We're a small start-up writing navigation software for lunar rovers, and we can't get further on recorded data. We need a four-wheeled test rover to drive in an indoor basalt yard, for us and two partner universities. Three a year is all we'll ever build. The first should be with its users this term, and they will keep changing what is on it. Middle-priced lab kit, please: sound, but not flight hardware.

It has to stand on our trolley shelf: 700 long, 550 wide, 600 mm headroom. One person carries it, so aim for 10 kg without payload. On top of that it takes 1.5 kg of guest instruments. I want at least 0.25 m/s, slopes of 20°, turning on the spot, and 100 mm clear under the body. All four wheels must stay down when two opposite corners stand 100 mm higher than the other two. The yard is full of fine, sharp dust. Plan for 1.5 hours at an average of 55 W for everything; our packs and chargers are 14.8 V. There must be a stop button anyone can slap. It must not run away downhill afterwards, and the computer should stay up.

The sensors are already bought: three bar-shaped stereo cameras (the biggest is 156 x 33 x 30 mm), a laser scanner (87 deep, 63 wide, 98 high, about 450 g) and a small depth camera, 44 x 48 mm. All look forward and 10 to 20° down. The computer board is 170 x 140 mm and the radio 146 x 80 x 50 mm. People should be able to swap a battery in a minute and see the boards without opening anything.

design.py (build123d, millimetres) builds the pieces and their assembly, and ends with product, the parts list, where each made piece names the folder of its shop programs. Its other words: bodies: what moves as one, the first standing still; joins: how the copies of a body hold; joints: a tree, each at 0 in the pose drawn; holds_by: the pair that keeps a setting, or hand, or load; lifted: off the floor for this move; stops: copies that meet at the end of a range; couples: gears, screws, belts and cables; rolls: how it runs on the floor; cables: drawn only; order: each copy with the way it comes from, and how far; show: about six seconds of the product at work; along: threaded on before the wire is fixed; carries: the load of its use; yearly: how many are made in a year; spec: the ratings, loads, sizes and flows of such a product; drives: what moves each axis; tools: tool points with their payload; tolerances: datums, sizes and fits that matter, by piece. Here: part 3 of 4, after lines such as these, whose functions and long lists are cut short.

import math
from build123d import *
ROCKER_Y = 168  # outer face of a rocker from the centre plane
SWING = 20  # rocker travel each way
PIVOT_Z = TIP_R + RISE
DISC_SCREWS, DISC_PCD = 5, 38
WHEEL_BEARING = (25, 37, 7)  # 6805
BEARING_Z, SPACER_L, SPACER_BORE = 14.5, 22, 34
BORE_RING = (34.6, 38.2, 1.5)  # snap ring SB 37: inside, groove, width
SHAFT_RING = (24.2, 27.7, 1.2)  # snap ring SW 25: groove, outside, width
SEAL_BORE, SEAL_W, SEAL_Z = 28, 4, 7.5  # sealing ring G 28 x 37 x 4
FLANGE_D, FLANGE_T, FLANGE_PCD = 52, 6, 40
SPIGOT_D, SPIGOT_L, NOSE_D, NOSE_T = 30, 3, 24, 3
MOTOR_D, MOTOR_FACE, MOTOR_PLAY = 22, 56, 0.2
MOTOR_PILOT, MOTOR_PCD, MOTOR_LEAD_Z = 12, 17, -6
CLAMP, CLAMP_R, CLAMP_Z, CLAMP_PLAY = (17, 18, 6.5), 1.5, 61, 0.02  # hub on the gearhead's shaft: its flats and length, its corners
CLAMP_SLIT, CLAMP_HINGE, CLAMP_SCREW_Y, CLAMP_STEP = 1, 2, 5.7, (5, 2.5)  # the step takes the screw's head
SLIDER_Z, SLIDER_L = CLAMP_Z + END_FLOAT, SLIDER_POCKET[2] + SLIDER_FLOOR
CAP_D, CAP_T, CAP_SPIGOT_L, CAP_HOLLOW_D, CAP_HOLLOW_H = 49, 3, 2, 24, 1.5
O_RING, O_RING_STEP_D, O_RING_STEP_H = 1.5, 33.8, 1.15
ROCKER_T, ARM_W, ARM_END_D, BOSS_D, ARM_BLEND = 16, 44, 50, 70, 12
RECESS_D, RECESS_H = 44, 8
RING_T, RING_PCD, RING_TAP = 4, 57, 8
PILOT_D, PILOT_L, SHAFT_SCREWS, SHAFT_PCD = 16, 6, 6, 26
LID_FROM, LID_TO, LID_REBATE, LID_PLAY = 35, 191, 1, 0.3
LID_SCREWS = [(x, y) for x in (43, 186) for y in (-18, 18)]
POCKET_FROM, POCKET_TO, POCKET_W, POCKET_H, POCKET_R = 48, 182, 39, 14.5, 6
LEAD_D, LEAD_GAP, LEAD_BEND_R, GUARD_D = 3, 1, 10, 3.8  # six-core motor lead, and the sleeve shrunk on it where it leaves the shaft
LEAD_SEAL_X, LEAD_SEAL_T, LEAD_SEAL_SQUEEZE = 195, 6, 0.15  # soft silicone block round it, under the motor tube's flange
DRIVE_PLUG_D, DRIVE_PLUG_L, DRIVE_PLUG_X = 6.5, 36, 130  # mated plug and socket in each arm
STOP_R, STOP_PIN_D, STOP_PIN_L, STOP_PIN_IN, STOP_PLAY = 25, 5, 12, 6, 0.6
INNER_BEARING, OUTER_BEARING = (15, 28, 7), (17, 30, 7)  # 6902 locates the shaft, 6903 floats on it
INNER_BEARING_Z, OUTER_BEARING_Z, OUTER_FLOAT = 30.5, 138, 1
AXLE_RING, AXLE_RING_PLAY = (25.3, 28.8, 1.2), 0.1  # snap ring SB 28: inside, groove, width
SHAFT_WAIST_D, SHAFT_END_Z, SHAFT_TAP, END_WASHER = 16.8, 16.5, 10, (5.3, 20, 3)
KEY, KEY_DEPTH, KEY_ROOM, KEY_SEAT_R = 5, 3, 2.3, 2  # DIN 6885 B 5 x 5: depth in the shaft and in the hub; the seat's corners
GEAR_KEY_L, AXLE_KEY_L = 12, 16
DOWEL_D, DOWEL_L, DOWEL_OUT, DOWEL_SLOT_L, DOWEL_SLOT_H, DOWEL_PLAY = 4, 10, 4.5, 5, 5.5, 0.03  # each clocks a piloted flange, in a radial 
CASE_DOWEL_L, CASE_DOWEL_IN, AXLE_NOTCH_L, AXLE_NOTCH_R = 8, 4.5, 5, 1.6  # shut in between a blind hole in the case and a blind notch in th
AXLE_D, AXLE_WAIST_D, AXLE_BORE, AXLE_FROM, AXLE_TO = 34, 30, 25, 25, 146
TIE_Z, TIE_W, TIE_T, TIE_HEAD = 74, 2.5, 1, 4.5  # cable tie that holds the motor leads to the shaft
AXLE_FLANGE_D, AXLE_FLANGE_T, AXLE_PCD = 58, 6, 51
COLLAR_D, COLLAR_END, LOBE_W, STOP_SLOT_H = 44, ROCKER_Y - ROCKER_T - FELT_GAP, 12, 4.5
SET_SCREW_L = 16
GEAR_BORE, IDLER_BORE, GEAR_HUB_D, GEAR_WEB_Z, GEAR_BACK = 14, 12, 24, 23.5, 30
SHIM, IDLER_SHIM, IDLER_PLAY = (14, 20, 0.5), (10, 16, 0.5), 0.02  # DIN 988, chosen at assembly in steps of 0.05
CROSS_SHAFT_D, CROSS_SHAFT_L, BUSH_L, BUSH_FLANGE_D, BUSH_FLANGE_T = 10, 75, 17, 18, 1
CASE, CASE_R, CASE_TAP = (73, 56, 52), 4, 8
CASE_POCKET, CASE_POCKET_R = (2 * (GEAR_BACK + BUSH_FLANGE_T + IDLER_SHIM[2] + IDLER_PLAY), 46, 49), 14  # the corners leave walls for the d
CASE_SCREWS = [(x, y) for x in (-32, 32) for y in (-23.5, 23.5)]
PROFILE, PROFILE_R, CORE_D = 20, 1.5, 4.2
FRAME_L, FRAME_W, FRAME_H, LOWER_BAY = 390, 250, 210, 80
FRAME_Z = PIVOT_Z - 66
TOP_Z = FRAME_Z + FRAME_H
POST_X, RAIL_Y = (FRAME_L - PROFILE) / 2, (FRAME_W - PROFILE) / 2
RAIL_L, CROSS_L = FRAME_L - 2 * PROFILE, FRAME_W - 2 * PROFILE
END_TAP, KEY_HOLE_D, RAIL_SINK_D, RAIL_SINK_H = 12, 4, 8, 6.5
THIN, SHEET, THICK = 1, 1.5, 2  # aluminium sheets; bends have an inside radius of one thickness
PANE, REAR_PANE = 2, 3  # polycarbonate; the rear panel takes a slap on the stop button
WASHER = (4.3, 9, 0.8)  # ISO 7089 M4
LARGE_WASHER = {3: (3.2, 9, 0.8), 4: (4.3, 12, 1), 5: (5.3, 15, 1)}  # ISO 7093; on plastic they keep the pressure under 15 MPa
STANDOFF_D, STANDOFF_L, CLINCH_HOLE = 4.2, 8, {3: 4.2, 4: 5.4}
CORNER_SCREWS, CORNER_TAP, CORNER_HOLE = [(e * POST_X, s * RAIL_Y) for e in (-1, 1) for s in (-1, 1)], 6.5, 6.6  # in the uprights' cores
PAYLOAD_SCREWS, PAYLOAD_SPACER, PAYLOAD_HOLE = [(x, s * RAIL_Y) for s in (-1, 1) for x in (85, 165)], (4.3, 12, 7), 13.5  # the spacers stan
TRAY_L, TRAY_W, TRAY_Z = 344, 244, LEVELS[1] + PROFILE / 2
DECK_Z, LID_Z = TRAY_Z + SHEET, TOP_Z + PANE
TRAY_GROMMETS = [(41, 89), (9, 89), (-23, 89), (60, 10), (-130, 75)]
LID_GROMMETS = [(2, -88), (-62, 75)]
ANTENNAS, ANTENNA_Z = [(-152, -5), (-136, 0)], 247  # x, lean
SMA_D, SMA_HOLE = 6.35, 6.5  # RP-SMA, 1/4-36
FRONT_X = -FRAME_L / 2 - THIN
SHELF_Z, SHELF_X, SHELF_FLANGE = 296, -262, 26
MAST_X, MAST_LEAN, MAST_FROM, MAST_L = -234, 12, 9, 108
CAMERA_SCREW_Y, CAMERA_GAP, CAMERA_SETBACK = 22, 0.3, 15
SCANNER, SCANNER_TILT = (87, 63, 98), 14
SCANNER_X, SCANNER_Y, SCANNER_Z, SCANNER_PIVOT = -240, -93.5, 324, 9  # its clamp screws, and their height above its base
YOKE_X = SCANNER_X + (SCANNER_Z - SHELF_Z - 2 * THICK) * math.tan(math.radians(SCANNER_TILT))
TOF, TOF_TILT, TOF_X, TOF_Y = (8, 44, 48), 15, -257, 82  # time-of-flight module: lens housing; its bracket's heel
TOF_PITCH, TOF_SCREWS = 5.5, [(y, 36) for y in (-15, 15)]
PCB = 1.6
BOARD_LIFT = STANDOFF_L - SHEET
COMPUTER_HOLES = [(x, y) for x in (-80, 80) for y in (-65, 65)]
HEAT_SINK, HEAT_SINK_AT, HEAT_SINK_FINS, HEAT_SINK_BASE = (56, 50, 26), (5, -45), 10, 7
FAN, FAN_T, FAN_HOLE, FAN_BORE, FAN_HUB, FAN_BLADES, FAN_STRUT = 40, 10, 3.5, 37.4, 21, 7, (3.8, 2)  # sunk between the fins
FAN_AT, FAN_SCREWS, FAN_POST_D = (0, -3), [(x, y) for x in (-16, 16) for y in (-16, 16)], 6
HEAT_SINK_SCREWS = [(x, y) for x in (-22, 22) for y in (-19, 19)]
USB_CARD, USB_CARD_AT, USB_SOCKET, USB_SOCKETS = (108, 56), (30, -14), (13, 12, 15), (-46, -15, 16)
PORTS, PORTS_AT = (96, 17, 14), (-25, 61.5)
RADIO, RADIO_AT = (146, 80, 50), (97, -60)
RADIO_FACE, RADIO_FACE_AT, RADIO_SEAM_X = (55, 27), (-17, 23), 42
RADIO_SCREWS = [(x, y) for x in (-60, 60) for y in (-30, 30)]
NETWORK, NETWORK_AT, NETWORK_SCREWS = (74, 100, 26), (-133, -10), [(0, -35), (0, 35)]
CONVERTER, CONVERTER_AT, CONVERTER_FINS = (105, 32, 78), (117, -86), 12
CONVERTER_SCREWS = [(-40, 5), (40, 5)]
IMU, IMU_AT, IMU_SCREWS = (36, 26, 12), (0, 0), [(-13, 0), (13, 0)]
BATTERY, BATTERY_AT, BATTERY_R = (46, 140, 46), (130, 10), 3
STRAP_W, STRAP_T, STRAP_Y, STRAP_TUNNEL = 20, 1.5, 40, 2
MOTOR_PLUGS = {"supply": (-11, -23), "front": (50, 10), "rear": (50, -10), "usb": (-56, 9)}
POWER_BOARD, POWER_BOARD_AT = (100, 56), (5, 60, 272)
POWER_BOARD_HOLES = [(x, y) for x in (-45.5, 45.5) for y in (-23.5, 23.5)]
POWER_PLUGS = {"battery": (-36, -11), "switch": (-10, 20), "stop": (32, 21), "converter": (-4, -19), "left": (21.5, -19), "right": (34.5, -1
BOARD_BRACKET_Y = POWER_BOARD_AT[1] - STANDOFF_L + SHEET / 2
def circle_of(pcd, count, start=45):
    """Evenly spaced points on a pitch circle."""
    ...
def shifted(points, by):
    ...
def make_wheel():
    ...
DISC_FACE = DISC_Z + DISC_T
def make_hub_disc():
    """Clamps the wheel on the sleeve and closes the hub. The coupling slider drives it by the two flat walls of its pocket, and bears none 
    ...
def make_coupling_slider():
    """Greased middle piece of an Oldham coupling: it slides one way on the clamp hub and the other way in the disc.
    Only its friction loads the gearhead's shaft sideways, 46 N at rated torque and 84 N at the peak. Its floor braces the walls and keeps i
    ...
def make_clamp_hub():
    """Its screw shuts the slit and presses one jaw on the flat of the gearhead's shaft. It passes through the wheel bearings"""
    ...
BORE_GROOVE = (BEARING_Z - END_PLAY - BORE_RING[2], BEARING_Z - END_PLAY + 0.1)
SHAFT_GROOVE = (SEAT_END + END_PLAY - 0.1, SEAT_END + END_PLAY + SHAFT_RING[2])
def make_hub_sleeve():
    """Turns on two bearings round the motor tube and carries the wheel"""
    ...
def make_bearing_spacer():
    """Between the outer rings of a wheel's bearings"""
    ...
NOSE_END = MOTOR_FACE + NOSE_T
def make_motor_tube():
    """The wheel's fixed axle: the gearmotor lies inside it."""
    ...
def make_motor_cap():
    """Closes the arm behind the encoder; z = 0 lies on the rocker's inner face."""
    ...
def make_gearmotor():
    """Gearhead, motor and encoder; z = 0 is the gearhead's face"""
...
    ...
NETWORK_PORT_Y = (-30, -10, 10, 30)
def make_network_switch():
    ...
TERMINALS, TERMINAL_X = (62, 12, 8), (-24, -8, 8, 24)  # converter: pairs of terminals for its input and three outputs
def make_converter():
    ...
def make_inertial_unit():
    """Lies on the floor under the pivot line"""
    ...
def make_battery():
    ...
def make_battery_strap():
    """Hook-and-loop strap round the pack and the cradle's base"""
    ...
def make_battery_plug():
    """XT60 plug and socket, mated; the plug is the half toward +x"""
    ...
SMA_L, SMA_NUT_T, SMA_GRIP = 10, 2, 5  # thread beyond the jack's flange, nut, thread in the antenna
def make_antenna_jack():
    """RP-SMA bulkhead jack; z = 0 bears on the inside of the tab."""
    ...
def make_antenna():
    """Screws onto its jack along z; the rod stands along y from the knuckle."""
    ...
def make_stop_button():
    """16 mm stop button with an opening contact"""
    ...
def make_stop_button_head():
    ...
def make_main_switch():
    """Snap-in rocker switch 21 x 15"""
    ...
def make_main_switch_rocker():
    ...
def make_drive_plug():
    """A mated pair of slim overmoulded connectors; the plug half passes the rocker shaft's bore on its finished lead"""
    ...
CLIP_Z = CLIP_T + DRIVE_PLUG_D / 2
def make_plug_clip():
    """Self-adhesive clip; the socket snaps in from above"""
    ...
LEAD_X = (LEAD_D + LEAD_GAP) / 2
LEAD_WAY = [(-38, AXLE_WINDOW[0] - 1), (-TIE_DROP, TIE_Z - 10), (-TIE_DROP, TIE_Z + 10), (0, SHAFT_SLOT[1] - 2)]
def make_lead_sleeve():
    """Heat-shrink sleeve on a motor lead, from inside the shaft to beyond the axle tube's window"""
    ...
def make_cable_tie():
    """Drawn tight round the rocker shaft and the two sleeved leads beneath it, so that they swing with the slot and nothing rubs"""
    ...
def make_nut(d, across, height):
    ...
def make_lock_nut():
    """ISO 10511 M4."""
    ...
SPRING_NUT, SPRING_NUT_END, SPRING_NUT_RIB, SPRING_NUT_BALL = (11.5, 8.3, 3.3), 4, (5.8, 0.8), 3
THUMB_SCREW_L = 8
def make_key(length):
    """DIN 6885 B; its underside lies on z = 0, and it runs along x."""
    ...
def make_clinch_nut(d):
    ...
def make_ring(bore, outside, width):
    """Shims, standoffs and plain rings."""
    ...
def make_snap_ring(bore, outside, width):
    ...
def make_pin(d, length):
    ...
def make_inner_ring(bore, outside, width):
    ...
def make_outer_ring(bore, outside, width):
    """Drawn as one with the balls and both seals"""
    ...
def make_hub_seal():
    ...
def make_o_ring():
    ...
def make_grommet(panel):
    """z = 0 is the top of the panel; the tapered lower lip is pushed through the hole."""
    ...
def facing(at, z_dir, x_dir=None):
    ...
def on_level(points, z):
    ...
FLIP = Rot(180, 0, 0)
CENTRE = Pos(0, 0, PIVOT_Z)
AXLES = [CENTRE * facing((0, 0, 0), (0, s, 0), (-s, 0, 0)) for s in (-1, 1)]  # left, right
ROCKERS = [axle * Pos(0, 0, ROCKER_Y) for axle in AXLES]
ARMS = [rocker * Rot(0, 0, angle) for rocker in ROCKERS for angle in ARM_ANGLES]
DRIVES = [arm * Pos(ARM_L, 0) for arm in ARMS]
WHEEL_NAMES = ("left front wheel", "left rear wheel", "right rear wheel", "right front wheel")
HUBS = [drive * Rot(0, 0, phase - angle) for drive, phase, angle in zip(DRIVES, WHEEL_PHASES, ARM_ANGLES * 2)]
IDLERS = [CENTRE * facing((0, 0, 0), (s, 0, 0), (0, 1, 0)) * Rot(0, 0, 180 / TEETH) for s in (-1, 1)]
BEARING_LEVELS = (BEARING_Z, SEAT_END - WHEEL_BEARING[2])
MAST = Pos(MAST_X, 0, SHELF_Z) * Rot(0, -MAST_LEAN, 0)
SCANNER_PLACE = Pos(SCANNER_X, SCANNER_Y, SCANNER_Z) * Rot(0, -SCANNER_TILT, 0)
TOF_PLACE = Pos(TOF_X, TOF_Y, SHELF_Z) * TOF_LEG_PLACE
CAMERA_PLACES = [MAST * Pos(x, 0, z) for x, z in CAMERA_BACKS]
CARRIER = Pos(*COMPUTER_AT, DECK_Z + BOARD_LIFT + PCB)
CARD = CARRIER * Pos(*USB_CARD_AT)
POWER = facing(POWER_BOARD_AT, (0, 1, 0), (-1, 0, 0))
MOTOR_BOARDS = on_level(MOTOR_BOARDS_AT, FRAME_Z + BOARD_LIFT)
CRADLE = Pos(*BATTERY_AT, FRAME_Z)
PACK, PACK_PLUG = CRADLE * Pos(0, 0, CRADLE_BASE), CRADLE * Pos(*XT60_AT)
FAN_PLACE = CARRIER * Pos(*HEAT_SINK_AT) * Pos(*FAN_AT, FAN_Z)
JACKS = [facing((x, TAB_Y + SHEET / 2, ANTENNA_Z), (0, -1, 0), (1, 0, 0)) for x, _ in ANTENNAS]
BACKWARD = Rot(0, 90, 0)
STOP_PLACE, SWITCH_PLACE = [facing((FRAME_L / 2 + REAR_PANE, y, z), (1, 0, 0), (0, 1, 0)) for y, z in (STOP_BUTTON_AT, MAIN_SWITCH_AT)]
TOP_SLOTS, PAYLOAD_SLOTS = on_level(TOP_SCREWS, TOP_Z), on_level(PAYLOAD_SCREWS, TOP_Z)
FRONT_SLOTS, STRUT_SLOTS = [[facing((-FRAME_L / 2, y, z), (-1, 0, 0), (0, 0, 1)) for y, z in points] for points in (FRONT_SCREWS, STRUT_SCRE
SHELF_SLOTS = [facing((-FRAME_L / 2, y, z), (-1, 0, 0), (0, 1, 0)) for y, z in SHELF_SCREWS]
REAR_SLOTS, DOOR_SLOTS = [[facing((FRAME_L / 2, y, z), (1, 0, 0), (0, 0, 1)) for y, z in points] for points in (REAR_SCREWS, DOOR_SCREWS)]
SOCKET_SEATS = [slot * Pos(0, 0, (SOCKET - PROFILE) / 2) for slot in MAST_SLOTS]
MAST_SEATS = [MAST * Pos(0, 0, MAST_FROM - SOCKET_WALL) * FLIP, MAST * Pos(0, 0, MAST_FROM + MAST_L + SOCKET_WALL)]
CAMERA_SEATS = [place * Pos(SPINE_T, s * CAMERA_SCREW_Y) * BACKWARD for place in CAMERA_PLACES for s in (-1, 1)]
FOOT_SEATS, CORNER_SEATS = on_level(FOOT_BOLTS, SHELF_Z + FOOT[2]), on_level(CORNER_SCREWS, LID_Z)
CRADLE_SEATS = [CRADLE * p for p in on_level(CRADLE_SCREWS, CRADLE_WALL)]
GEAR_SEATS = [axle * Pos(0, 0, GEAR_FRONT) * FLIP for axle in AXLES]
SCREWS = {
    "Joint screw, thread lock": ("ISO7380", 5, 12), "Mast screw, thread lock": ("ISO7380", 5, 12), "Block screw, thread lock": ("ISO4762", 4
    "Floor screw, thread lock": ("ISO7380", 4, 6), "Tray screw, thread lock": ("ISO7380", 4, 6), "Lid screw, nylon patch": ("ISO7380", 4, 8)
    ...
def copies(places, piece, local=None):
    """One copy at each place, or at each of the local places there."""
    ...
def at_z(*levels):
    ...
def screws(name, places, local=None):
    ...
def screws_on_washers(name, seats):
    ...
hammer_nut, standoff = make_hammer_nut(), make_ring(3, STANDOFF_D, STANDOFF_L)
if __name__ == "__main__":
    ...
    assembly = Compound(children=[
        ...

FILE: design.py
        *copies([slot * Pos(0, 0, t) for slots, t in ((TOP_SLOTS, PANE), (REAR_SLOTS, REAR_PANE)) for slot in slots], make_ring(*WASHER)),  # Panel washer
        *screws("Lid screw, nylon patch", TOP_SLOTS, at_z(PANE + WASHER[2])),  # Lid screw, nylon patch
        *screws_on_washers("Corner screw, nylon patch", CORNER_SEATS),  # Corner screw, nylon patch
        *copies(PAYLOAD_SLOTS, make_ring(*PAYLOAD_SPACER)),  # Payload spacer
        *screws("Payload screw, nylon patch", PAYLOAD_SLOTS, at_z(PAYLOAD_SPACER[2])),  # Payload screw, nylon patch
        *copies(CAMERA_SEATS, make_ring(*LARGE_WASHER[3])),  # Large washer M3
        *copies(FOOT_SEATS + SOCKET_SEATS + CRADLE_SEATS, make_ring(*LARGE_WASHER[4])),  # Large washer M4
        *copies(CORNER_SEATS + MAST_SEATS, make_ring(*LARGE_WASHER[5])),  # Large washer M5
        *screws("Front screw, thread lock", FRONT_SLOTS, at_z(THIN)),  # Front screw, thread lock
        *screws("Rear screw, nylon patch", REAR_SLOTS, at_z(REAR_PANE + WASHER[2])),  # Rear screw, nylon patch
        *copies(on_level(TRAY_GROMMETS, DECK_Z), make_grommet(SHEET)),  # Tray grommet
        *copies(on_level(LID_GROMMETS, LID_Z), make_grommet(PANE)),  # Lid grommet

        CENTRE * make_differential_case(),  # Differential case-1
        CENTRE * Pos(0, 0, CASE[2] / 2) * make_differential_lid(),  # Differential lid-1
        *screws("Case screw, thread lock", [CENTRE], on_level(CASE_SCREWS, CASE[2] / 2 + THIN)),  # Case screw, thread lock
        CENTRE * BACKWARD * Pos(0, 0, -CROSS_SHAFT_L / 2) * make_pin(CROSS_SHAFT_D, CROSS_SHAFT_L),  # Cross shaft-1
        *copies(IDLERS, make_mitre_gear(IDLER_BORE)),  # Idler gear
        *copies(IDLERS, make_idler_bush(), at_z(GEAR_BACK)),  # Idler bush
        *copies(IDLERS, make_ring(*IDLER_SHIM), at_z(CASE_POCKET[0] / 2 - IDLER_SHIM[2])),  # Idler shim
        *copies(AXLES, make_mitre_gear(GEAR_BORE, keyed=True)),  # Side gear

        *copies(AXLES, make_key(GEAR_KEY_L), [facing((0, KEY_DEPTH - GEAR_BORE / 2, SHAFT_END_Z + GEAR_KEY_L / 2), (0, -1, 0), (0, 0, 1))]),  # Gear key
        *copies(GEAR_SEATS, make_ring(*END_WASHER)),  # Gear washer
        *screws("Gear screw, thread lock", GEAR_SEATS, at_z(END_WASHER[2])),  # Gear screw, thread lock
        *copies(AXLES, make_ring(*SHIM), at_z(GEAR_BACK)),  # Gear shim
        *copies(AXLES, make_axle_tube()),  # Axle tube
        *screws("Axle screw, thread lock", AXLES, on_level(circle_of(AXLE_PCD, 4), AXLE_FACE + AXLE_FLANGE_T)),  # Axle screw, thread lock
        *copies(AXLES, make_pin(DOWEL_D, CASE_DOWEL_L), [Pos(AXLE_PCD / 2, 0, AXLE_FACE - CASE_DOWEL_IN)]),  # Case dowel
        *copies(AXLES, make_pin(DOWEL_D, DOWEL_L), [Pos(0, SHAFT_PCD / 2, SHAFT_FACE + DOWEL_OUT - DOWEL_L)]),  # Dowel
        *copies(AXLES, make_inner_ring(*INNER_BEARING), at_z(INNER_BEARING_Z)),  # Pivot bearing inner ring
        *copies(AXLES, make_outer_ring(*INNER_BEARING), at_z(INNER_BEARING_Z)),  # Pivot bearing outer ring
        *copies(AXLES, make_snap_ring(*AXLE_RING), at_z(AXLE_GROOVE[0])),  # Axle snap ring
        *copies(AXLES, make_inner_ring(*OUTER_BEARING), at_z(OUTER_BEARING_Z)),  # Floating bearing inner ring
        *copies(AXLES, make_outer_ring(*OUTER_BEARING), at_z(OUTER_BEARING_Z)),  # Floating bearing outer ring
        *copies(AXLES, make_rocker_shaft()),  # Rocker shaft
        *copies(AXLES, make_lead_sleeve(), [Pos(s * LEAD_X, 0) for s in (-1, 1)]),  # Lead sleeve
        *copies(AXLES, make_cable_tie(), at_z(TIE_Z)),  # Cable tie
        *copies(AXLES, make_pivot_block()),  # Pivot block
        *copies(AXLES, make_pivot_seal(), at_z(COLLAR_END)),  # Pivot seal
        *copies(AXLES, make_key(AXLE_KEY_L), [facing((AXLE_D / 2 - KEY_DEPTH, 0, AXLE_KEY_Z + AXLE_KEY_L / 2), (1, 0, 0), (0, 0, 1))]),  # Axle key
        *screws("Set screw, thread lock", AXLES, [Pos(AXLE_D / 2 - KEY_DEPTH + KEY + SET_SCREW_L, 0, RAIL_Y) * BACKWARD]),  # Set screw, thread lock

        *copies(ROCKERS, make_rocker()),  # Rocker
        *copies(ROCKERS, make_pin(STOP_PIN_D, STOP_PIN_L), [Pos(0, -STOP_R, STOP_PIN_IN - STOP_PIN_L - ROCKER_T)]),  # Stop pin
        *screws("Rocker screw, thread lock", ROCKERS, on_level(circle_of(SHAFT_PCD, SHAFT_SCREWS, 0), -RECESS_H)),  # Rocker screw, thread lock
        *copies(ROCKERS, make_pivot_ring()),  # Pivot ring
        *screws("Ring screw, thread lock", ROCKERS, on_level(circle_of(RING_PCD, 4), RING_T - 0.04)),  # Ring screw, thread lock
        *copies(ARMS, make_plug_clip(), [Pos(DRIVE_PLUG_X + DRIVE_PLUG_L / 4, 0, -POCKET_H)]),  # Plug clip
        *copies(ARMS, make_drive_plug(), [Pos(DRIVE_PLUG_X, 0, CLIP_Z - POCKET_H) * BACKWARD]),  # Drive plug
        *copies(ARMS, make_lead_seal(), [facing((LEAD_SEAL_X, 0, LEAD_SEAL_Z), (1, 0, 0), (0, 1, 0))]),  # Lead seal
        *copies(ARMS, make_arm_lid(), at_z(-LID_REBATE)),  # Arm lid
        *screws("Arm screw, thread lock", ARMS, on_level(LID_SCREWS, THIN - LID_REBATE)),  # Arm screw, thread lock

        *copies(DRIVES, make_motor_tube()),  # Motor tube
        *copies(DRIVES, make_gearmotor(), at_z(MOTOR_FACE)),  # Gearmotor
        *screws("Motor screw, thread lock", DRIVES, on_level(circle_of(MOTOR_PCD, 4), NOSE_END)),  # Motor screw, thread lock
        *copies(DRIVES, make_motor_cap(), at_z(-ROCKER_T)),  # Motor cap
        *copies(DRIVES, make_o_ring(), at_z(O_RING_STEP_H / 2 - ROCKER_T)),  # Cap O-ring
        *screws("Drive screw, thread lock", DRIVES, [p * FLIP for p in on_level(circle_of(FLANGE_PCD, 4), -ROCKER_T - CAP_T)]),  # Drive screw, thread lock
        *copies(DRIVES, make_inner_ring(*WHEEL_BEARING), at_z(*BEARING_LEVELS)),  # Wheel bearing inner ring
        *copies(DRIVES, make_snap_ring(*SHAFT_RING), at_z(SHAFT_GROOVE[1] - SHAFT_RING[2])),  # Shaft snap ring
        *copies(HUBS, make_outer_ring(*WHEEL_BEARING), at_z(*BEARING_LEVELS)),  # Wheel bearing outer ring
        *copies(HUBS, make_bearing_spacer(), at_z(BEARING_Z + WHEEL_BEARING[2])),  # Bearing spacer
        *copies(HUBS, make_snap_ring(*BORE_RING), at_z(BORE_GROOVE[0])),  # Bore snap ring
        *copies(HUBS, make_hub_seal(), at_z(SEAL_Z)),  # Hub seal
        *copies(HUBS, make_hub_sleeve()),  # Hub sleeve
        *copies(HUBS, make_gearmotor_shaft(), at_z(MOTOR_FACE)),  # Gearmotor shaft
        *copies(HUBS, make_clamp_hub(), at_z(CLAMP_Z)),  # Clamp hub
        *screws("Clamp screw, thread lock", HUBS, [Pos(CLAMP_STEP[0], CLAMP_SCREW_Y, CLAMP_Z + CLAMP[2] / 2) * BACKWARD]),  # Clamp screw, thread lock
        *copies(HUBS, make_coupling_slider(), at_z(SLIDER_Z)),  # Coupling slider
        *copies(HUBS, make_wheel()),  # Wheel
        *copies(HUBS, make_hub_disc()),  # Hub disc
        *screws("Disc screw, thread lock", HUBS, on_level(circle_of(DISC_PCD, DISC_SCREWS, 90), DISC_FACE - 0.04)),  # Disc screw, thread lock

        Pos(FRONT_X, 0, SHELF_Z) * make_sensor_shelf(),  # Sensor shelf-1
        *screws("Shelf screw, thread lock", SHELF_SLOTS, at_z(THIN + THICK)),  # Shelf screw, thread lock
        *copies([Pos(FRONT_X, s * RAIL_Y, SHELF_Z) for s in (-1, 1)], make_shelf_strut()),  # Shelf strut
        *screws("Strut screw, thread lock", STRUT_SLOTS, at_z(THIN + THICK)),  # Strut screw, thread lock
        *screws("Strut bolt", on_level(STRUT_BOLTS, SHELF_Z)),  # Strut bolt
        *copies(on_level(STRUT_BOLTS, SHELF_Z - 2 * THICK), make_lock_nut(), [FLIP]),  # Strut nut
        *copies(on_level(SHELF_NUTS, SHELF_Z - THICK) + on_level(shifted(CRADLE_SCREWS, BATTERY_AT), FRAME_Z - SHEET), make_clinch_nut(4), [FLIP]),  # Clinch nut M4
        Pos(YOKE_X, SCANNER_Y, SHELF_Z) * make_scanner_yoke(),  # Scanner yoke-1
        Pos(TOF_X, TOF_Y, SHELF_Z) * make_module_bracket(),  # Module bracket-1
        *screws("Bracket screw, thread lock", on_level(YOKE_BOLTS, SHELF_Z + THICK) + on_level(TOF_BOLTS, SHELF_Z + SHEET)),  # Bracket screw, thread lock
        SCANNER_PLACE * make_scanner(),  # Laser scanner-1
        SCANNER_PLACE * make_scanner_window(),  # Scanner window-1
        *screws("Scanner screw, thread lock", [SCANNER_PLACE], [facing((0, s * (YOKE_Y + THICK / 2), 0), (0, s, 0)) for s in (-1, 1)]),  # Scanner screw, thread lock
        TOF_PLACE * make_tof_boards(),  # Depth module boards-1
        TOF_PLACE * make_tof_head(),  # Depth module head-1
        *screws("Module screw, thread lock", [TOF_PLACE * Pos(SHEET / 2, y, z) * BACKWARD for y, z in TOF_SCREWS]),  # Module screw, thread lock
        Pos(MAST_X, 0, SHELF_Z) * make_mast_foot(),  # Mast foot-1
        *screws_on_washers("Foot screw, thread lock", FOOT_SEATS),  # Foot screw, thread lock
        MAST * Pos(0, 0, MAST_FROM + MAST_L / 2) * make_mast_post(),  # Mast post-1
        *screws_on_washers("Mast screw, thread lock", MAST_SEATS),  # Mast screw, thread lock
        *screws_on_washers("Socket screw, thread lock", SOCKET_SEATS),  # Socket screw, thread lock
        MAST * make_camera_bracket(),  # Camera bracket-1
        CAMERA_PLACES[0] * make_camera(*CAMERAS[0]),  # Lower camera-1
        CAMERA_PLACES[0] * make_camera_front(*CAMERAS[0]),  # Lower camera front-1
        CAMERA_PLACES[1] * make_camera(*CAMERAS[1]),  # Middle camera-1
        CAMERA_PLACES[1] * make_camera_front(*CAMERAS[1]),  # Middle camera front-1
        CAMERA_PLACES[2] * make_camera(*CAMERAS[2]),  # Top camera-1
        CAMERA_PLACES[2] * make_camera_front(*CAMERAS[2]),  # Top camera front-1
        *screws_on_washers("Camera screw, nylon patch", CAMERA_SEATS),  # Camera screw, nylon patch

        CRADLE * make_battery_cradle(),  # Battery cradle-1
        *screws_on_washers("Cradle screw, thread lock", CRADLE_SEATS),  # Cradle screw, thread lock
        PACK * make_battery(),  # Battery-1
        PACK_PLUG * make_battery_plug(),  # Battery plug-1
        *copies([CRADLE], make_battery_strap(), [Pos(0, s * STRAP_Y) for s in (-1, 1)]),  # Battery strap
        Pos(*CONVERTER_AT, FRAME_Z) * make_converter(),  # Converter-1
        Pos(*IMU_AT, FRAME_Z) * make_inertial_unit(),  # Inertial unit-1
        *copies(MOTOR_BOARDS, make_motor_board()),  # Motor board
        POWER * make_power_board(),  # Power board-1
        Pos(POWER_BOARD_AT[0], BOARD_BRACKET_Y, DECK_Z) * make_board_bracket(),  # Board bracket-1
        *copies(on_level(BRACKET_SCREWS, TRAY_Z), make_clinch_nut(3), [FLIP]),  # Clinch nut M3
        *copies(on_level(FLOOR_STANDOFFS, FRAME_Z - SHEET) + on_level(TRAY_STANDOFFS, TRAY_Z) + [POWER * p for p in on_level(POWER_BOARD_HOLES, -STANDOFF_L)], standoff),  # Standoff
        *screws("Board screw, nylon patch", on_level(FLOOR_STANDOFFS, FRAME_Z + BOARD_LIFT + PCB) + [CARRIER * Pos(*p) for p in COMPUTER_HOLES] + [POWER * p for p in on_level(POWER_BOARD_HOLES, PCB)]),  # Board screw, nylon patch
        *screws("Board screw, nylon patch", on_level(BRACKET_SCREWS, DECK_Z + SHEET)),  # Board screw, nylon patch
        *screws("Unit screw, nylon patch", on_level(FLOOR_UNIT_SCREWS, FRAME_Z - SHEET) + on_level(shifted(RADIO_SCREWS, RADIO_AT), TRAY_Z) + on_level(shifted(NETWORK_SCREWS, NETWORK_AT), TOP_Z), [FLIP]),  # Unit screw, nylon patch
        CARRIER * Pos(0, 0, -PCB) * make_computer_board(),  # Computer board-1
        CARRIER * Pos(*HEAT_SINK_AT) * make_computer_heat_sink(),  # Computer heat sink-1
        *screws("Heat sink screw", [CARRIER * Pos(*HEAT_SINK_AT) * p for p in on_level(HEAT_SINK_SCREWS, -PCB)], [FLIP]),  # Heat sink screw
        FAN_PLACE * make_fan_frame(),  # Fan frame-1
        FAN_PLACE * make_fan_rotor(),  # Fan rotor-1
        *screws("Fan screw, nylon patch", [FAN_PLACE], on_level(FAN_SCREWS, FAN_T)),  # Fan screw, nylon patch
        CARRIER * Pos(*PORTS_AT) * make_computer_ports(),  # Computer ports-1
        *copies([CARRIER], make_computer_socket(), [Pos(*SIDE_PORT_AT), SUPPLY_SOCKET]),  # Computer socket
        CARD * make_usb_card(),  # Computer USB card-1
        *copies([CARD], make_usb_socket(), [Pos(x, -PCB / 2, USB_SOCKET_Z) for x in USB_SOCKETS]),  # Computer USB socket
        Pos(*RADIO_AT, DECK_Z) * make_radio(),  # Radio-1
        Pos(RADIO_AT[0] + RADIO_FACE_AT[0], RADIO_AT[1] - RADIO[1] / 2 + 2, DECK_Z + RADIO_FACE_AT[1]) * make_radio_display(),  # Radio display-1
        Pos(*NETWORK_AT, LID_Z) * make_network_switch(),  # Network switch-1
        *copies(JACKS, make_antenna_jack()),  # Antenna jack
        *copies(JACKS, make_nut(SMA_D, 8, SMA_NUT_T), at_z(SHEET)),  # Antenna nut
        *copies([jack * Rot(0, 0, -lean) for jack, (_, lean) in zip(JACKS, ANTENNAS)], make_antenna()),  # Antenna
        STOP_PLACE * make_stop_button(),  # Stop button-1
        STOP_PLACE * make_stop_button_head(),  # Stop button head-1
        STOP_PLACE * Pos(0, 0, -REAR_PANE - 4) * make_ring(16, 20, 4),  # Stop button nut-1
        SWITCH_PLACE * make_main_switch(),  # Main switch-1
        SWITCH_PLACE * make_main_switch_rocker(),  # Main switch rocker-1
    ])


# ================================================================ product
def made(name, material, finish, **more):
    return {name: {"folder": name.lower().replace(" ", "_"), "material": material, "finish": finish, **more}}


def bought(name, sold_as, material, finish, grams, **more):
    return {name: {"bought": sold_as, "material": material, "finish": finish, "grams": grams, **more}}


PITCH = {2.5: 0.45, 3: 0.5, 4: 0.7, 5: 0.8, SMA_D: 0.706, 16: 1}


def thread(d, start, end, male=False):
    return {"male": male, "d": d, "pitch": PITCH[d], "from": list(start), "to": list(end)}


def tapped(d, points, z0, z1):
    return [thread(d, (x, y, z0), (x, y, z1)) for x, y in points]


def limits(datums, *features):
    return {"general": "ISO 2768-mK", "datums": datums, "features": list(features)}


def seat(d, z, band, **more):
    """A round fit about the piece's z axis."""
    return {"at": [0, d / 2, z], "size": band, "position": 0.05, **more}


def bearing_seat(d, z, band):
    return seat(d, z, band, ra=0.8)


def shoulder(d, z, place):
    """A flat face, at this diameter, and how closely it lies to the first datum."""
    return {"at": [0, d / 2, z], "place": place}


def ids(name, numbers):
    return [f"{name}-{n}" for n in numbers]


def share(name, k, count=1):
    """The copies that belong to the k-th of several like groups."""
    return ids(name, range(k * count + 1, (k + 1) * count + 1))


def put(names, way=None, travel=30, **more):
    step = {"put": [names] if isinstance(names, str) else names, **more}
    return {**step, "from": list(way), "travel": travel} if way else step


def group(name, *steps):
    return {"group": name, "steps": list(steps)}


def point(place, *local):
    return (place * Pos(*local)).position


def way_of(place, *local):
    return tuple(round(v, 6) for v in point(place, *local) - place.position)


def lead(d, finish, corners, radius=None, bodies=None):
    """A cable along straight runs, bent at each corner as widely as the runs and the radius allow."""
    corners, through = [Vector(c) for c in corners], []
    runs = [b - a for a, b in zip(corners, corners[1:])]
    halves = [0, *(math.tan(math.radians(a.get_angle(b)) / 2) for a, b in zip(runs, runs[1:])), 0]
    for k, corner in enumerate(corners):
        near = [j for j in (k - 1, k) if 0 <= j < len(runs)]
        reach = halves[k] * min([radius or 5 * d] + [0.96 * runs[j].length / max(halves[j] + halves[j + 1], 0.01) for j in near])
        for j in near:
            way = runs[j].normalized()
            spot = corner + way * (reach if j == k else -reach)
            through.append([bodies[k] if bodies else "frame", [round(v, 2) for v in spot], [round(v, 3) for v in way]])
    return {"d": d, "finish": finish, "through": through}


UP, DOWN, FORE, AFT, LEFT, RIGHT = (0, 0, 1), (0, 0, -1), (-1, 0, 0), (1, 0, 0), (0, -1, 0), (0, 1, 0)
OUT, SIDES = (LEFT, RIGHT), ("left", "right")
ALU, ANODISED, BLACK_ANODISED = "aluminium 6061-T6", "anodised aluminium", "black anodised"
EXTRUDED, SHEET_ALU = "aluminium 6063-T6", "aluminium 5052-H32"
GEARMOTOR = "brushed planetary gear motor 22 mm, 12 W, 14.8 V, 231:1, 28 rpm, 2.2 N m, 4 N m peak, two-channel encoder, suppression capacitors"
COMPUTER_KIT = "embedded computer kit with heat sink, Wi-Fi and USB 3 card, 12 V 15 W"
FAN_NAME = "axial fan 40 x 40 x 10, 12 V 1 W, 11 m3/h"
STOP_BUTTON = "compact emergency stop button, 16 mm hole, mushroom head, twist release, 1 NC"
MAIN_SWITCH = "rectangular rocker switch 21 x 15, cut-out 19.2 x 13, 1-pole, 16 A"
CAMERA_NAMES = [("Lower camera", "stereo camera with inertial sensor, USB 5 V 2 W", 150), ("Middle camera", "stereo camera, USB 5 V 2 W", 140), ("Top camera", "stereo depth camera, USB 5 V 2 W", 65)]
END_THREADS = lambda length: [thread(5, (0, 0, s * length / 2), (0, 0, s * (length / 2 - END_TAP))) for s in (-1, 1)]

# Numbers of the hammer nuts, by what they hold; and of the spring nuts, by the bar that they sit in
FLOOR_NUTS, TRAY_NUTS, TOP_NUTS, SHELF_HAMMER_NUTS = ([1, 2, 3], [4, 5, 6]), ([7, 8], [9, 10]), ([11, 12, 13, 14], [15, 16, 17, 18]), [19, 20, 21, 22]
UPRIGHT_NUTS, TOP_RAIL_NUTS, MAST_NUTS = ([1, 3], [2, 4], [5, 6, 9, 18], [7, 8, 10, 20]), ([11, 12, 17], [13, 14, 19]), [15, 16]


def wheel_body(k):
    single = ("Wheel", "Hub disc", "Hub sleeve", "Bearing spacer", "Bore snap ring", "Hub seal", "Gearmotor shaft", "Clamp hub", "Clamp screw, thread lock", "Coupling slider")
    return [f"{name}-{k + 1}" for name in single] + share("Wheel bearing outer ring", k, 2) + share("Disc screw, thread lock", k, DISC_SCREWS)


def rocker_body(k):
    counts = {"Rocker": 1, "Rocker shaft": 1, "Side gear": 1, "Gear key": 1, "Gear shim": 1, "Gear washer": 1, "Gear screw, thread lock": 1, "Stop pin": 1, "Pivot ring": 1,
              "Pivot bearing inner ring": 1, "Floating bearing inner ring": 1, "Rocker screw, thread lock": SHAFT_SCREWS, "Plug clip": 2, "Dowel": 1, "Cable tie": 1, "Lead sleeve": 2,
              "Ring screw, thread lock": 4, "Drive plug": 2, "Lead seal": 2, "Arm lid": 2, "Arm screw, thread lock": 8, "Motor tube": 2, "Gearmotor": 2, "Motor screw, thread lock": 8, "Motor cap": 2, "Cap O-ring": 2, "Drive screw, thread lock": 8,
              "Wheel bearing inner ring": 4, "Shaft snap ring": 2}
    return [copy for name, count in counts.items() for copy in share(name, k, count)]


def bearing(name, n):
    return [f"{name} bearing inner ring-{n}", f"{name} bearing outer ring-{n}"]


def half_axle_steps(k):
    """Both finished motor leads are drawn through the shaft, plug first, and tied to it through the window while the half axle is on the bench."""
    n, out, inward = k + 1, OUT[k], OUT[1 - k]
    return [group(f"{SIDES[k]} shaft", put(f"Rocker shaft-{n}"), put(f"Dowel-{n}", out)),
            group(f"{SIDES[k]} half axle", put(f"Axle tube-{n}"), put(bearing("Pivot", n), inward), put(f"Axle snap ring-{n}", inward), put(bearing("Floating", n), out), put(f"@{SIDES[k]} shaft", out, 150),
                  put(f"Gear shim-{n}", inward), put(f"Gear key-{n}", inward), put(f"Side gear-{n}", inward), put(f"Gear washer-{n}", inward), put(f"Gear screw, thread lock-{n}", inward),
                  *[put(sleeve, in_place="threaded") for sleeve in share("Lead sleeve", k, 2)], put(f"Cable tie-{n}", in_place="tied"))]


def bar_steps(name, copy, screw, way, nuts=(), more=()):
    """A rail or cross member with its nuts slid in and its two joint screws started."""
    back = tuple(-v for v in way)
    return group(name, put(copy), *([put(nuts, way, RAIL_L + PROFILE)] if nuts else []), put(f"Joint screw, thread lock-{screw}", way), put(f"Joint screw, thread lock-{screw + 1}", back), *more)


def drive_steps(k):
    n, out, inward = k + 1, OUT[k // 2], OUT[1 - k // 2]
    return [
        group(f"hub {n}", put(f"Hub sleeve-{n}"), put(bearing("Wheel", 2 * n), inward, 50), put(f"Bearing spacer-{n}", inward, 50), put(bearing("Wheel", 2 * n - 1), inward),
              put(f"Bore snap ring-{n}", inward), put(f"Hub seal-{n}", inward)),
        group(f"drive {n}", put(f"Motor tube-{n}"), put([f"Gearmotor-{n}", f"Gearmotor shaft-{n}"], inward, 80), put(share("Motor screw, thread lock", k, 4), out),
              put(f"Clamp hub-{n}", out), put(f"Clamp screw, thread lock-{n}", way_of(HUBS[k], *AFT)),
              put(f"@hub {n}", out, 70), put(f"Shaft snap ring-{n}", out))]


def rocker_steps(k):
    n, out, inward = k + 1, OUT[k], OUT[1 - k]
    return group(f"{SIDES[k]} rocker", put(f"Rocker-{n}"), put(f"Stop pin-{n}", inward), put(share("Plug clip", k, 2), out), put(share("Lead seal", k, 2), out),
                 put(f"@drive {2 * n - 1}", out), put(f"@drive {2 * n}", out),
                 put(share("Cap O-ring", k, 2), inward), put(share("Motor cap", k, 2), inward), put(share("Drive screw, thread lock", k, 8), inward))


def wiring_steps(k):
    """With the rocker on its shaft, each lead is laid along its arm and plugged in; ring and lids go straight on."""
    n, out = k + 1, OUT[k]
    return [put(share("Drive plug", k, 2), out), put(f"Pivot ring-{n}", out), put(share("Ring screw, thread lock", k, 4), out), put(share("Arm lid", k, 2), out), put(share("Arm screw, thread lock", k, 8), out)]


def mast_screws(k):
    """The end screw and the side screw of the post's lower or upper socket."""
    end, side = way_of(MAST, *(DOWN, UP)[k]), way_of(MAST, *AFT)
    return [put(f"Large washer M5-{k + 5}", end), put(f"Mast screw, thread lock-{k + 1}", end), put(f"Large washer M4-{k + 5}", side), put(f"Socket screw, thread lock-{k + 1}", side)]


def drive_plug_end(k, way, beyond=0):
    return point(ARMS[k], DRIVE_PLUG_X + way * (DRIVE_PLUG_L / 2 + beyond), 0, CLIP_Z - POCKET_H)


def motor_lead(k):
    """From a motor board in a slack loop, which takes the rocker's swing, through the axle tube's window to the tie on the shaft; then along its bore and down the arm to the plug."""
    side, s, e = k // 2, (-1, 1)[k // 2], math.copysign(1, DRIVES[k].position.X)
    plug = point(MOTOR_BOARDS[side], *MOTOR_PLUGS["front" if e < 0 else "rear"], PCB)
    x, low, turn = LEAD_X * e, PIVOT_Z + LEAD_WAY[0][0], s * (20 - 3 * e)
    way = [plug, plug + (0, 0, low - 2 * e - plug.Z), (plug.X + 14 + 4 * e, turn, low - 2 * e), (x, turn, low), *[(x, s * z, PIVOT_Z + y) for y, z in LEAD_WAY], (x, s * (ROCKER_Y - 4), PIVOT_Z),
           point(ARMS[k], POCKET_FROM + 10, 0, -4), drive_plug_end(k, -1, 20), drive_plug_end(k, -1)]
    return lead(LEAD_D, "white rubber", way, LEAD_BEND_R, ["frame"] * 5 + [f"{SIDES[side]} rocker"] * 7)


def motor_tail(k):
    """The gearmotor's own lead, from the plug through the seal."""
    way = [drive_plug_end(k, 1), drive_plug_end(k, 1, 8), *[point(ARMS[k], LEAD_SEAL_X + dx, 0, LEAD_SEAL_Z) for dx in (-18, LEAD_SEAL_T + 1)], point(DRIVES[k], 0.5 - MOTOR_D / 2, 0, MOTOR_LEAD_Z)]
    return lead(LEAD_D, "white rubber", way, LEAD_BEND_R, [f"{SIDES[k // 2]} rocker"] * len(way))


def power_plug(name, dx=0):
    return point(POWER, POWER_PLUGS[name][0] + dx, POWER_PLUGS[name][1], PCB)


def from_power(name, y, *corners, dx=0):
    """Corners of a lead that leaves a plug of the power board and turns at y."""
    start = power_plug(name, dx)
    return [start, (start.X, y, start.Z), *corners]


def into(end, way, length):
    """The last two corners of a lead that meets a socket which faces this way."""
    return [Vector(end) + Vector(way) * length, Vector(end)]


def port(k):
    return point(CARRIER, PORTS_AT[0] + PORT_X[k], PORTS_AT[1] + PORTS[1] / 2 - 2, PORTS[2] / 2)


def terminal(k):
    return Vector(CONVERTER_AT[0] + TERMINAL_X[k], CONVERTER_AT[1], FRAME_Z + CONVERTER[2] + TERMINALS[2])


def network_port(k):
    return Vector(NETWORK_AT[0] + NETWORK[0] / 2 - 2, NETWORK_AT[1] + NETWORK_PORT_Y[k], LID_Z + NETWORK[2] / 2)

def card_socket(k):
    return point(CARD, USB_SOCKETS[k], 1.5 - PCB / 2 - USB_SOCKET[1], USB_SOCKET_Z)


def radio_port(k):
    return point(Pos(*RADIO_AT, DECK_Z) * Pos(0, -2), *RADIO_PORTS[k])


def socket_mouth(place):
    return point(CARRIER * place, 0, 2 - SIDE_PORT[1] / 2, SIDE_PORT[2] / 2)


def rising(grommet, dx, dy, *levels):
    """Corners above each other in a grommet."""
    return [(grommet[0] + dx, grommet[1] + dy, z) for z in levels]


def motor_supply(k):
    """Three cores: motor rail, ground and stop line."""
    plug = point(MOTOR_BOARDS[k], *MOTOR_PLUGS["supply"], PCB)
    return lead(4.5, RED, from_power(SIDES[k], PLUG_TURN, (power_plug(SIDES[k]).X, PLUG_TURN, UNDER_TRAY - 5 * k), *into(plug, UP, 70)))


def motor_usb(k):
    plug, x = point(MOTOR_BOARDS[k], *MOTOR_PLUGS["usb"], PCB + 4), 4 - 8 * k
    return lead(3, BLACK, [*into(port(1 - k), RIGHT, 15)[::-1], *rising(TRAY_GROMMETS[4], x, 3, port(0).Z, 205), plug + (-24, 0, 40), *into(plug, FORE, 24)])


def converter_lead(k, dx, dy, top, *corners):
    rise = 11 + 4 * k
    return lead(3, RED, [*into(terminal(k), UP, rise)[::-1], *rising(TRAY_GROMMETS[3], dx, dy, terminal(k).Z + rise, top), *corners])


PLUG_TURN, UNDER_TRAY, UNDER_LID = TRAY_GROMMETS[0][1], 216, 310
BUNDLE = [(-184, -50, 412), (-140, -65, 393), (-80, -80, 379), (-49, -86, 359)]  # from the mast down to the lid
RED, BLACK, GREY, PALE = "red rubber", "black rubber", "grey rubber", "#efe6d2 rubber"

product = {
    "name": "Four-wheel lunar laboratory rover robot",
    "yearly": 3,
    "pieces": {
        **made("Upright", EXTRUDED, ANODISED, threads=tapped(5, [(0, 0)], FRAME_H, FRAME_H - CORNER_TAP)), **made("Top rail", EXTRUDED, ANODISED, threads=END_THREADS(RAIL_L)), **made("Pivot rail", EXTRUDED, ANODISED, threads=END_THREADS(RAIL_L)),
        **made("Cross member", EXTRUDED, ANODISED, threads=END_THREADS(CROSS_L)), **made("Mast post", EXTRUDED, ANODISED, threads=END_THREADS(MAST_L)),
        **made("Floor", SHEET_ALU, BLACK_ANODISED), **made("Tray", SHEET_ALU, ANODISED), **made("Front panel", SHEET_ALU, "black paint"),
        **made("Lid", "PC", "clear"), **made("Rear panel", "PC", "clear"), **made("Battery door", "PC", "clear"),
        **made("Differential case", ALU, ANODISED), **made("Differential lid", SHEET_ALU, ANODISED), **made("Axle tube", ALU, ANODISED),
        **made("Rocker shaft", "alloy steel 42CrMo4", "nickel"), **made("Pivot block", ALU, ANODISED), **made("Pivot seal", "felt", "grey felt"),
        **made("Rocker", ALU, ANODISED), **made("Arm lid", SHEET_ALU, ANODISED), **made("Pivot ring", ALU, ANODISED), **made("Lead seal", "silicone", "grey rubber"),
        **made("Motor tube", ALU, BLACK_ANODISED), **made("Motor cap", ALU, ANODISED), **made("Hub sleeve", ALU, BLACK_ANODISED), **made("Bearing spacer", ALU, "aluminium"),
        **made("Hub disc", "aluminium 7075-T6", ANODISED), **made("Clamp hub", "alloy steel 42CrMo4", "blackened steel"), **made("Coupling slider", "phosphor bronze", "bronze"),
        **made("Wheel", "PA12", "#e8a52e plastic"),
        **made("Sensor shelf", SHEET_ALU, BLACK_ANODISED), **made("Shelf strut", SHEET_ALU, BLACK_ANODISED), **made("Scanner yoke", SHEET_ALU, "#c8b478 anodised"),
        **made("Module bracket", SHEET_ALU, ANODISED), **made("Mast foot", "PA12", "black plastic"), **made("Camera bracket", "PA12", "black plastic"),
        **made("Battery cradle", "PA12", "black plastic"), **made("Board bracket", SHEET_ALU, ANODISED),
        **made("Motor board", "FR4", "green"), **made("Power board", "FR4", "green"),

        **{name: {"bought": f"{standard} M{d}x{length}", "finish": "stainless steel"} for name, (standard, d, length) in SCREWS.items()},
        "Panel washer": {"bought": "ISO7089 M4", "finish": "stainless steel"}, "Strut nut": {"bought": "ISO10511 M4"},
        "Clinch nut M3": {"bought": "CLINCH M3"}, "Clinch nut M4": {"bought": "CLINCH M4"}, "Standoff": {"bought": f"STANDOFF M3x{STANDOFF_L}"},
        "Stop pin": {"bought": f"ISO2338 {STOP_PIN_D}x{STOP_PIN_L}"}, "Dowel": {"bought": f"ISO2338 {DOWEL_D}x{DOWEL_L}"}, "Case dowel": {"bought": f"ISO2338 {DOWEL_D}x{CASE_DOWEL_L}"},
        **bought("Cross shaft", f"hardened dowel pin {CROSS_SHAFT_D} m6 x {CROSS_SHAFT_L}, steel, ISO 8734", "bearing steel 100Cr6", "steel", 46),
        **{k: v for name, length, grams in (("Gear key", GEAR_KEY_L, 2.35), ("Axle key", AXLE_KEY_L, 3.13))
           for k, v in bought(name, f"square-ended parallel key DIN6885 B {KEY} x {KEY} x {length}, steel C45", "steel C45", "steel", grams).items()},
        **{k: v for name, d, grams in (("Large washer M3", 3, 0.35), ("Large washer M4", 4, 0.8), ("Large washer M5", 5, 1.2))
           for k, v in bought(name, f"large washer ISO7093 M{d}, {LARGE_WASHER[d][1]} x {LARGE_WASHER[d][2]}, stainless steel", "stainless steel 304", "stainless steel", grams).items()},
        "Wheel bearing inner ring": {"bought": "BEARING 6805"}, "Wheel bearing outer ring": {"bought": "BEARING 6805"},
        "Pivot bearing inner ring": {"bought": "BEARING 6902"}, "Pivot bearing outer ring": {"bought": "BEARING 6902"}, "Cap O-ring": {"bought": f"ORING {SPIGOT_D}x{O_RING}"},
        "Floating bearing inner ring": {"bought": "BEARING 6903"}, "Floating bearing outer ring": {"bought": "BEARING 6903"},
        **bought("Hammer nut", "hammer nut for profile 20, slot 6, M4, steel", "mild steel", "zinc steel", 1.2, threads=[thread(4, (0, 0, 1.3), (0, 0, -3.1))]),
        **bought("Spring nut", "T-slot nut for profile 20, slot 6, M4, drop-in with sprung ball, steel", "mild steel", "zinc steel", 2.3, threads=[thread(4, (0, 0, SPRING_NUT_RIB[1]), (0, 0, -SPRING_NUT[2]))]),
        **bought("Corner bracket", "die-cast corner bracket 28 x 28 x 20 for profile 20, slot 6", "aluminium A380", "aluminium", 10),
        **bought("Door thumb screw", "knurled thumb screw M4 x 8, with collar, head 16 x 9.5", "stainless steel 303", "stainless steel", 8.4, threads=[thread(4, (0, 0, 0), (0, 0, -THUMB_SCREW_L), True)]),
        **bought("Gear washer", "shaft end washer 5.3 x 20 x 3, hardened steel", "steel C45", "blackened steel", 6.9),
        **bought("Payload spacer", "aluminium round spacer M4 x 7, plain, outside 12", "aluminium", "aluminium", 1.9),
        **bought("Axle snap ring", "snap ring SB 28 for bores, circlip", "spring steel", "blackened steel", 1.3, flexible=True),
        **bought("Shaft snap ring", "snap ring SW 25 for shafts, circlip", "spring steel", "blackened steel", 1.3, flexible=True),
        **bought("Bore snap ring", "snap ring SB 37 for bores, circlip", "spring steel", "blackened steel", 2.3, flexible=True),
        **bought("Hub seal", "rotary shaft seal G 28 x 37 x 4, NBR", "rubber NBR", "black rubber", 3),
        **bought("Side gear", "mitre gear module 2, 20 teeth, bore 14 H7, keyway 5 in line with a tooth gap, case-hardened steel", "case-hardening steel 16MnCr5", "blackened steel", 67),
        **bought("Idler gear", "mitre gear module 2, 20 teeth, bore 12 H7, case-hardened steel", "case-hardening steel 16MnCr5", "blackened steel", 73),
        **bought("Idler bush", "flanged composite bush 10 x 12 x 17, flange 18", "mild steel strip with sintered bronze and PTFE lining", "steel", 5.5),
        **bought("Drive plug", "overmoulded in-line plug and socket, 6.5 mm round, 6 poles, keyed, IP66, 2 A", "PA6", "black plastic", 3),
        **bought("Plug clip", "self-adhesive cable clip for 6.5 mm", "PA6", "white plastic", 0.3, flexible=True),
        **bought("Cable tie", "cable tie 2.5 x 100", "PA6", "black plastic", 0.3, flexible=True),
        **bought("Lead sleeve", "heat-shrink sleeve, elastomer, 3.8 outside as shrunk, 60 long", "TPE", "black rubber", 0.3, flexible=True),
        **bought("Gear shim", "shim ring 14 x 20 x 0.5, steel, DIN 988", "steel", "steel", 0.6), **bought("Idler shim", "shim ring 10 x 16 x 0.5, steel, DIN 988", "steel", "steel", 0.5),
        **bought("Tray grommet", "rubber grommet for a 25 mm hole, 25 x 19, 1.5 mm panel", "rubber", "black rubber", 3),
        **bought("Lid grommet", "rubber grommet for a 25 mm hole, 25 x 19, 2 mm panel", "rubber", "black rubber", 3),
        **bought("Gearmotor", GEARMOTOR, "steel", "steel", 140, threads=tapped(2.5, circle_of(MOTOR_PCD, 4), 0, -5)), **bought("Gearmotor shaft", GEARMOTOR, "stainless steel 420", "steel", 5),
        **bought("Battery", "lithium-ion battery pack 14.8 V 6.6 Ah 98 Wh with protection board, thermistor and XT60 lead", "PVC", "#2c4f86 plastic", 590),
        **bought("Battery plug", "XT60 plug and socket, keyed, 30 A", "PA6", "yellow plastic", 7),
        **bought("Battery strap", "hook-and-loop battery strap 20 x 300", "fabric", "black fabric", 5, flexible=True),
        **bought("Fan frame", FAN_NAME, "PBT", "black plastic", 10), **bought("Fan rotor", FAN_NAME, "PBT", "dark grey plastic", 6.8),
        **bought("Converter", "DC-DC converter 9-18 V in, 12 V 5 A out, finned case", "aluminium", BLACK_ANODISED, 260, threads=tapped(3, CONVERTER_SCREWS, 0, UNIT_TAP)),
        **bought("Inertial unit", "inertial measurement unit, USB 5 V 0.5 W", "aluminium", BLACK_ANODISED, 20, threads=tapped(3, IMU_SCREWS, 0, UNIT_TAP)),
        **bought("Computer board", COMPUTER_KIT, "FR4", "#2f4a24 plastic", 130), **bought("Computer heat sink", COMPUTER_KIT, "aluminium", "aluminium", 96,
                 threads=tapped(3, HEAT_SINK_SCREWS, 0, UNIT_TAP) + tapped(3, shifted(FAN_SCREWS, FAN_AT), FAN_Z, FAN_Z - UNIT_TAP - 2)),
        **bought("Computer ports", COMPUTER_KIT, "steel", "steel", 25), **bought("Computer socket", COMPUTER_KIT, "PBT", "#7a2420 plastic", 3),
        **bought("Computer USB card", COMPUTER_KIT, "FR4", "#1c5a3c plastic", 32), **bought("Computer USB socket", COMPUTER_KIT, "steel", "steel", 3),
        **bought("Radio", "radio link unit with display, 12 V 4 W", "ABS", "white plastic", 190, threads=tapped(3, RADIO_SCREWS, 0, UNIT_TAP)),
        **bought("Radio display", "radio link unit with display, 12 V 4 W", "glass", "black plastic", 6),
        **bought("Network switch", "network switch with one powered port, 12 V 2 W", "ABS", "#2a2a2c plastic", 110, threads=tapped(3, NETWORK_SCREWS, 0, UNIT_TAP)),
        **bought("Laser scanner", "micro-mirror laser scanner, 60 x 50 degrees, 12 V 6 W", "aluminium", "#ece8e0 paint", 440,
                 threads=[thread(4, (0, s * SCANNER[1] / 2, 0), (0, s * (SCANNER[1] / 2 - UNIT_TAP - 1), 0)) for s in (-1, 1)]),
        **bought("Scanner window", "micro-mirror laser scanner, 60 x 50 degrees, 12 V 6 W", "acrylic", "#77736c plastic", 4.5),
        **bought("Depth module boards", "time-of-flight camera module, USB 5 V 2 W", "FR4", "#3f6b3a plastic", 22, threads=[thread(3, (-SHEET / 2, y, z), (-SHEET / 2 - UNIT_TAP, y, z)) for y, z in TOF_SCREWS]),
        **bought("Depth module head", "time-of-flight camera module, USB 5 V 2 W", "ABS", "black plastic", 20),
        **{k: v for name, sold_as, grams in CAMERA_NAMES for k, v in {
            **bought(name, sold_as, "aluminium", "aluminium", grams, threads=[thread(3, (0, s * CAMERA_SCREW_Y, 0), (-UNIT_TAP, s * CAMERA_SCREW_Y, 0)) for s in (-1, 1)]),
            **bought(f"{name} front", sold_as, "acrylic", "black plastic", 6)}.items()},
        **bought("Antenna", "2.4 GHz dipole antenna with knuckle, RP-SMA", "TPE", "black plastic", 14, threads=[thread(SMA_D, (0, 0, SMA_L - SMA_GRIP), (0, 0, SMA_L))]),
        **bought("Antenna jack", "RP-SMA bulkhead jack", "brass", "gold", 3, threads=[thread(SMA_D, (0, 0, 0), (0, 0, SMA_L), True)]),
        **bought("Antenna nut", "RP-SMA nut 1/4-36", "brass", "gold", 0.5, threads=[thread(SMA_D, (0, 0, 0), (0, 0, SMA_NUT_T))]),
        **bought("Stop button", STOP_BUTTON, "PA6", "black plastic", 10, threads=[thread(16, (0, 0, -9.5), (0, 0, -0.5), True)]), **bought("Stop button head", STOP_BUTTON, "PA6", "red plastic", 6),
        **bought("Stop button nut", STOP_BUTTON, "PA6", "grey plastic", 1.5, threads=[thread(16, (0, 0, 0), (0, 0, 4))]),
        **bought("Main switch", MAIN_SWITCH, "PA6", "black plastic", 3), **bought("Main switch rocker", MAIN_SWITCH, "PA6", "black plastic", 1),
    },
    "bodies": {
        "frame": [],
        **{f"{side} rocker": rocker_body(k) for k, side in enumerate(SIDES)},
        "front idler": ["Idler gear-1", "Idler bush-1"], "rear idler": ["Idler gear-2", "Idler bush-2"],
        **{name: wheel_body(k) for k, name in enumerate(WHEEL_NAMES)},
        "stop button": ["Stop button head-1"], "main switch": ["Main switch rocker-1"], "fan": ["Fan rotor-1"],
    },
    "joins": [
        *[[f"Standoff-{n}", sheet, "press"] for sheet, numbers in (("Floor-1", range(1, 9)), ("Tray-1", range(9, 13)), ("Board bracket-1", range(13, 17))) for n in numbers],
        *[[f"Clinch nut M4-{n}", "Sensor shelf-1" if n <= len(SHELF_NUTS) else "Floor-1", "press"] for n in range(1, len(SHELF_NUTS) + 3)],
        *[[f"Clinch nut M3-{n}", "Tray-1", "press"] for n in (1, 2)],
        ["Cross shaft-1", "Differential case-1", "press"], ["Battery plug-1", "Battery cradle-1", "glue"], ["Main switch-1", "Rear panel-1", "snap"],
        *[[f"Battery strap-{n}", held, "tie"] for n in (1, 2) for held in ("Battery-1", "Battery cradle-1")],
        *[join for n in (1, 2) for join in ([f"Idler bush-{n}", f"Idler gear-{n}", "press"], [f"Stop pin-{n}", f"Rocker-{n}", "press"],
                                            [f"Case dowel-{n}", "Differential case-1", "press"], [f"Dowel-{n}", f"Rocker shaft-{n}", "press"])],
        *[[f"Clamp hub-{n}", f"Gearmotor shaft-{n}", "clamp"] for n in range(1, 5)],
        # The outer rings go into warmed seats, and are shut in on both sides
        *[[f"{name} bearing outer ring-{n}", f"Axle tube-{n}", "press"] for name in ("Pivot", "Floating") for n in (1, 2)],
        *[[f"Wheel bearing outer ring-{n}", f"Hub sleeve-{(n + 1) // 2}", "press"] for n in range(1, 9)],
        *[[f"Hub seal-{n}", f"Hub sleeve-{n}", "press"] for n in range(1, 5)],
        *[[f"Cable tie-{n}", f"Rocker shaft-{n}", "tie"] for n in (1, 2)],
        *[[f"Pivot seal-{n}", f"Pivot block-{n}", "glue"] for n in (1, 2)],
        *[join for n in range(1, 5) for join in ([f"Plug clip-{n}", f"Rocker-{(n + 1) // 2}", "glue"], [f"Drive plug-{n}", f"Plug clip-{n}", "clamp"])],
        # The computer comes assembled; its USB card is drawn as one with the slot that is soldered to the board
        *[[part, "Computer board-1", "solder"] for part in ("Computer ports-1", "Computer USB card-1", *share("Computer socket", 0, 2))],
        *[[socket, "Computer USB card-1", "solder"] for socket in share("Computer USB socket", 0, 3)],
    ],
    "joints": [
        *[{"name": f"{side} rocker", "type": "hinge", "on": "frame", "moves": f"{side} rocker", "at": [0, 0, PIVOT_Z], "axis": [0, 1, 0], "range": [-SWING, SWING], "holds_by": "load", "lifted": True} for side in SIDES],
        *[{"name": name, "type": "hinge", "on": "frame", "moves": name, "at": [0, 0, PIVOT_Z], "axis": [1, 0, 0]} for name in ("front idler", "rear idler")],
        *[{"name": name, "type": "hinge", "on": f"{SIDES[k // 2]} rocker", "moves": name, "at": list(DRIVES[k].position), "axis": [0, -1, 0]} for k, name in enumerate(WHEEL_NAMES)],
        {"name": "stop button", "type": "slide", "on": "frame", "moves": "stop button", "at": list(STOP_PLACE.position), "axis": [-1, 0, 0], "range": [0, 4]},
        {"name": "main switch", "type": "hinge", "on": "frame", "moves": "main switch", "at": list(point(SWITCH_PLACE, 0, 0, 1)), "axis": [0, 0, 1], "range": [0, 20]},
        {"name": "fan", "type": "hinge", "on": "frame", "moves": "fan", "at": list(FAN_PLACE.position), "axis": [0, 0, 1]},
    ],
    # The right rocker has the same stops, and meets them at the same moment.
    "stops": [{"joint": "left rocker", "at": at, "between": ["Stop pin-1", "Pivot block-1"]} for at in (-SWING, SWING)],
    "couples": [
        {"follows": "front idler", "drive": "left rocker", "ratio": -1, "between": ["Idler gear-1", "Side gear-1"]},
        {"follows": "rear idler", "drive": "left rocker", "ratio": 1, "between": ["Idler gear-2", "Side gear-1"]},
        {"follows": "right rocker", "drive": "front idler", "ratio": 1, "between": ["Side gear-2", "Idler gear-1"]},
    ],
    "drives": [{"joint": name, "by": [f"Gearmotor-{k + 1}", f"Gearmotor shaft-{k + 1}"], "rated": 2.2, "peak": 4, "speed": 168} for k, name in enumerate(WHEEL_NAMES)],
    "rolls": {"along": [-1, 0, 0], "wheels": [[name, f"Wheel-{k + 1}"] for k, name in enumerate(WHEEL_NAMES)]},
    # The payload is screwed down on the four spacers, which stand on the top rails; its point lies between them
    "tools": [{"on": "Payload spacer-1", "at": [(PAYLOAD_SCREWS[0][0] + PAYLOAD_SCREWS[1][0]) / 2, 0, TOP_Z + PAYLOAD_SPACER[2]], "payload_kg": 1.5}],
    "carries": [{"on": share("Payload spacer", 0, 4), "newtons": 15}],
    # Rails: 14.8 V from the pack through a 15 A fuse and the main switch.
    #   Motor rail, 14.8 V, 6 A peak: through a 7.5 A fuse, the stop relay and a soft-start transistor to the two motor boards.
    #     The stop button turns off both relay and transistor. The relay closes first, without current; the transistor then charges the rail with under 3 A.
    #     Each board has an H-bridge limited to 1.5 A (4 N m), a braking relay and an encoder input for each of its wheels; one six-core lead carries both.
    #   Stop line, 14.8 V, 0.2 A: from ahead of the stop relay through a 0.5 A fuse and the stop button to that relay's coil and, by the third core of each motor board's lead,
    #     to the coils of all four braking relays and an input of each controller. Motors that generate downhill cannot feed it past the open button.
    #     Without it, each braking relay parts its motor from the bridge and shorts it, until the computer arms the controller anew.
    #   Electronics rail, 14.8 V, 5 A fuse: through a plug of another family to the converter. Its 12 V, 5 A feed the computer with its fan, the radio and the network switch,
    #     whose powered port feeds the scanner. The computer's USB, 5 V, feeds the cameras, the depth module and the inertial unit,
    #     and keeps the motor boards' controllers alive while the motor rail is off. Each red lead from a two-pole plug has both cores.
    #   The pack is unplugged behind its door and charged outside the rover, on its own charger.
    "cables": [
        *[motor_lead(k) for k in range(4)],
        *[motor_tail(k) for k in range(4)],
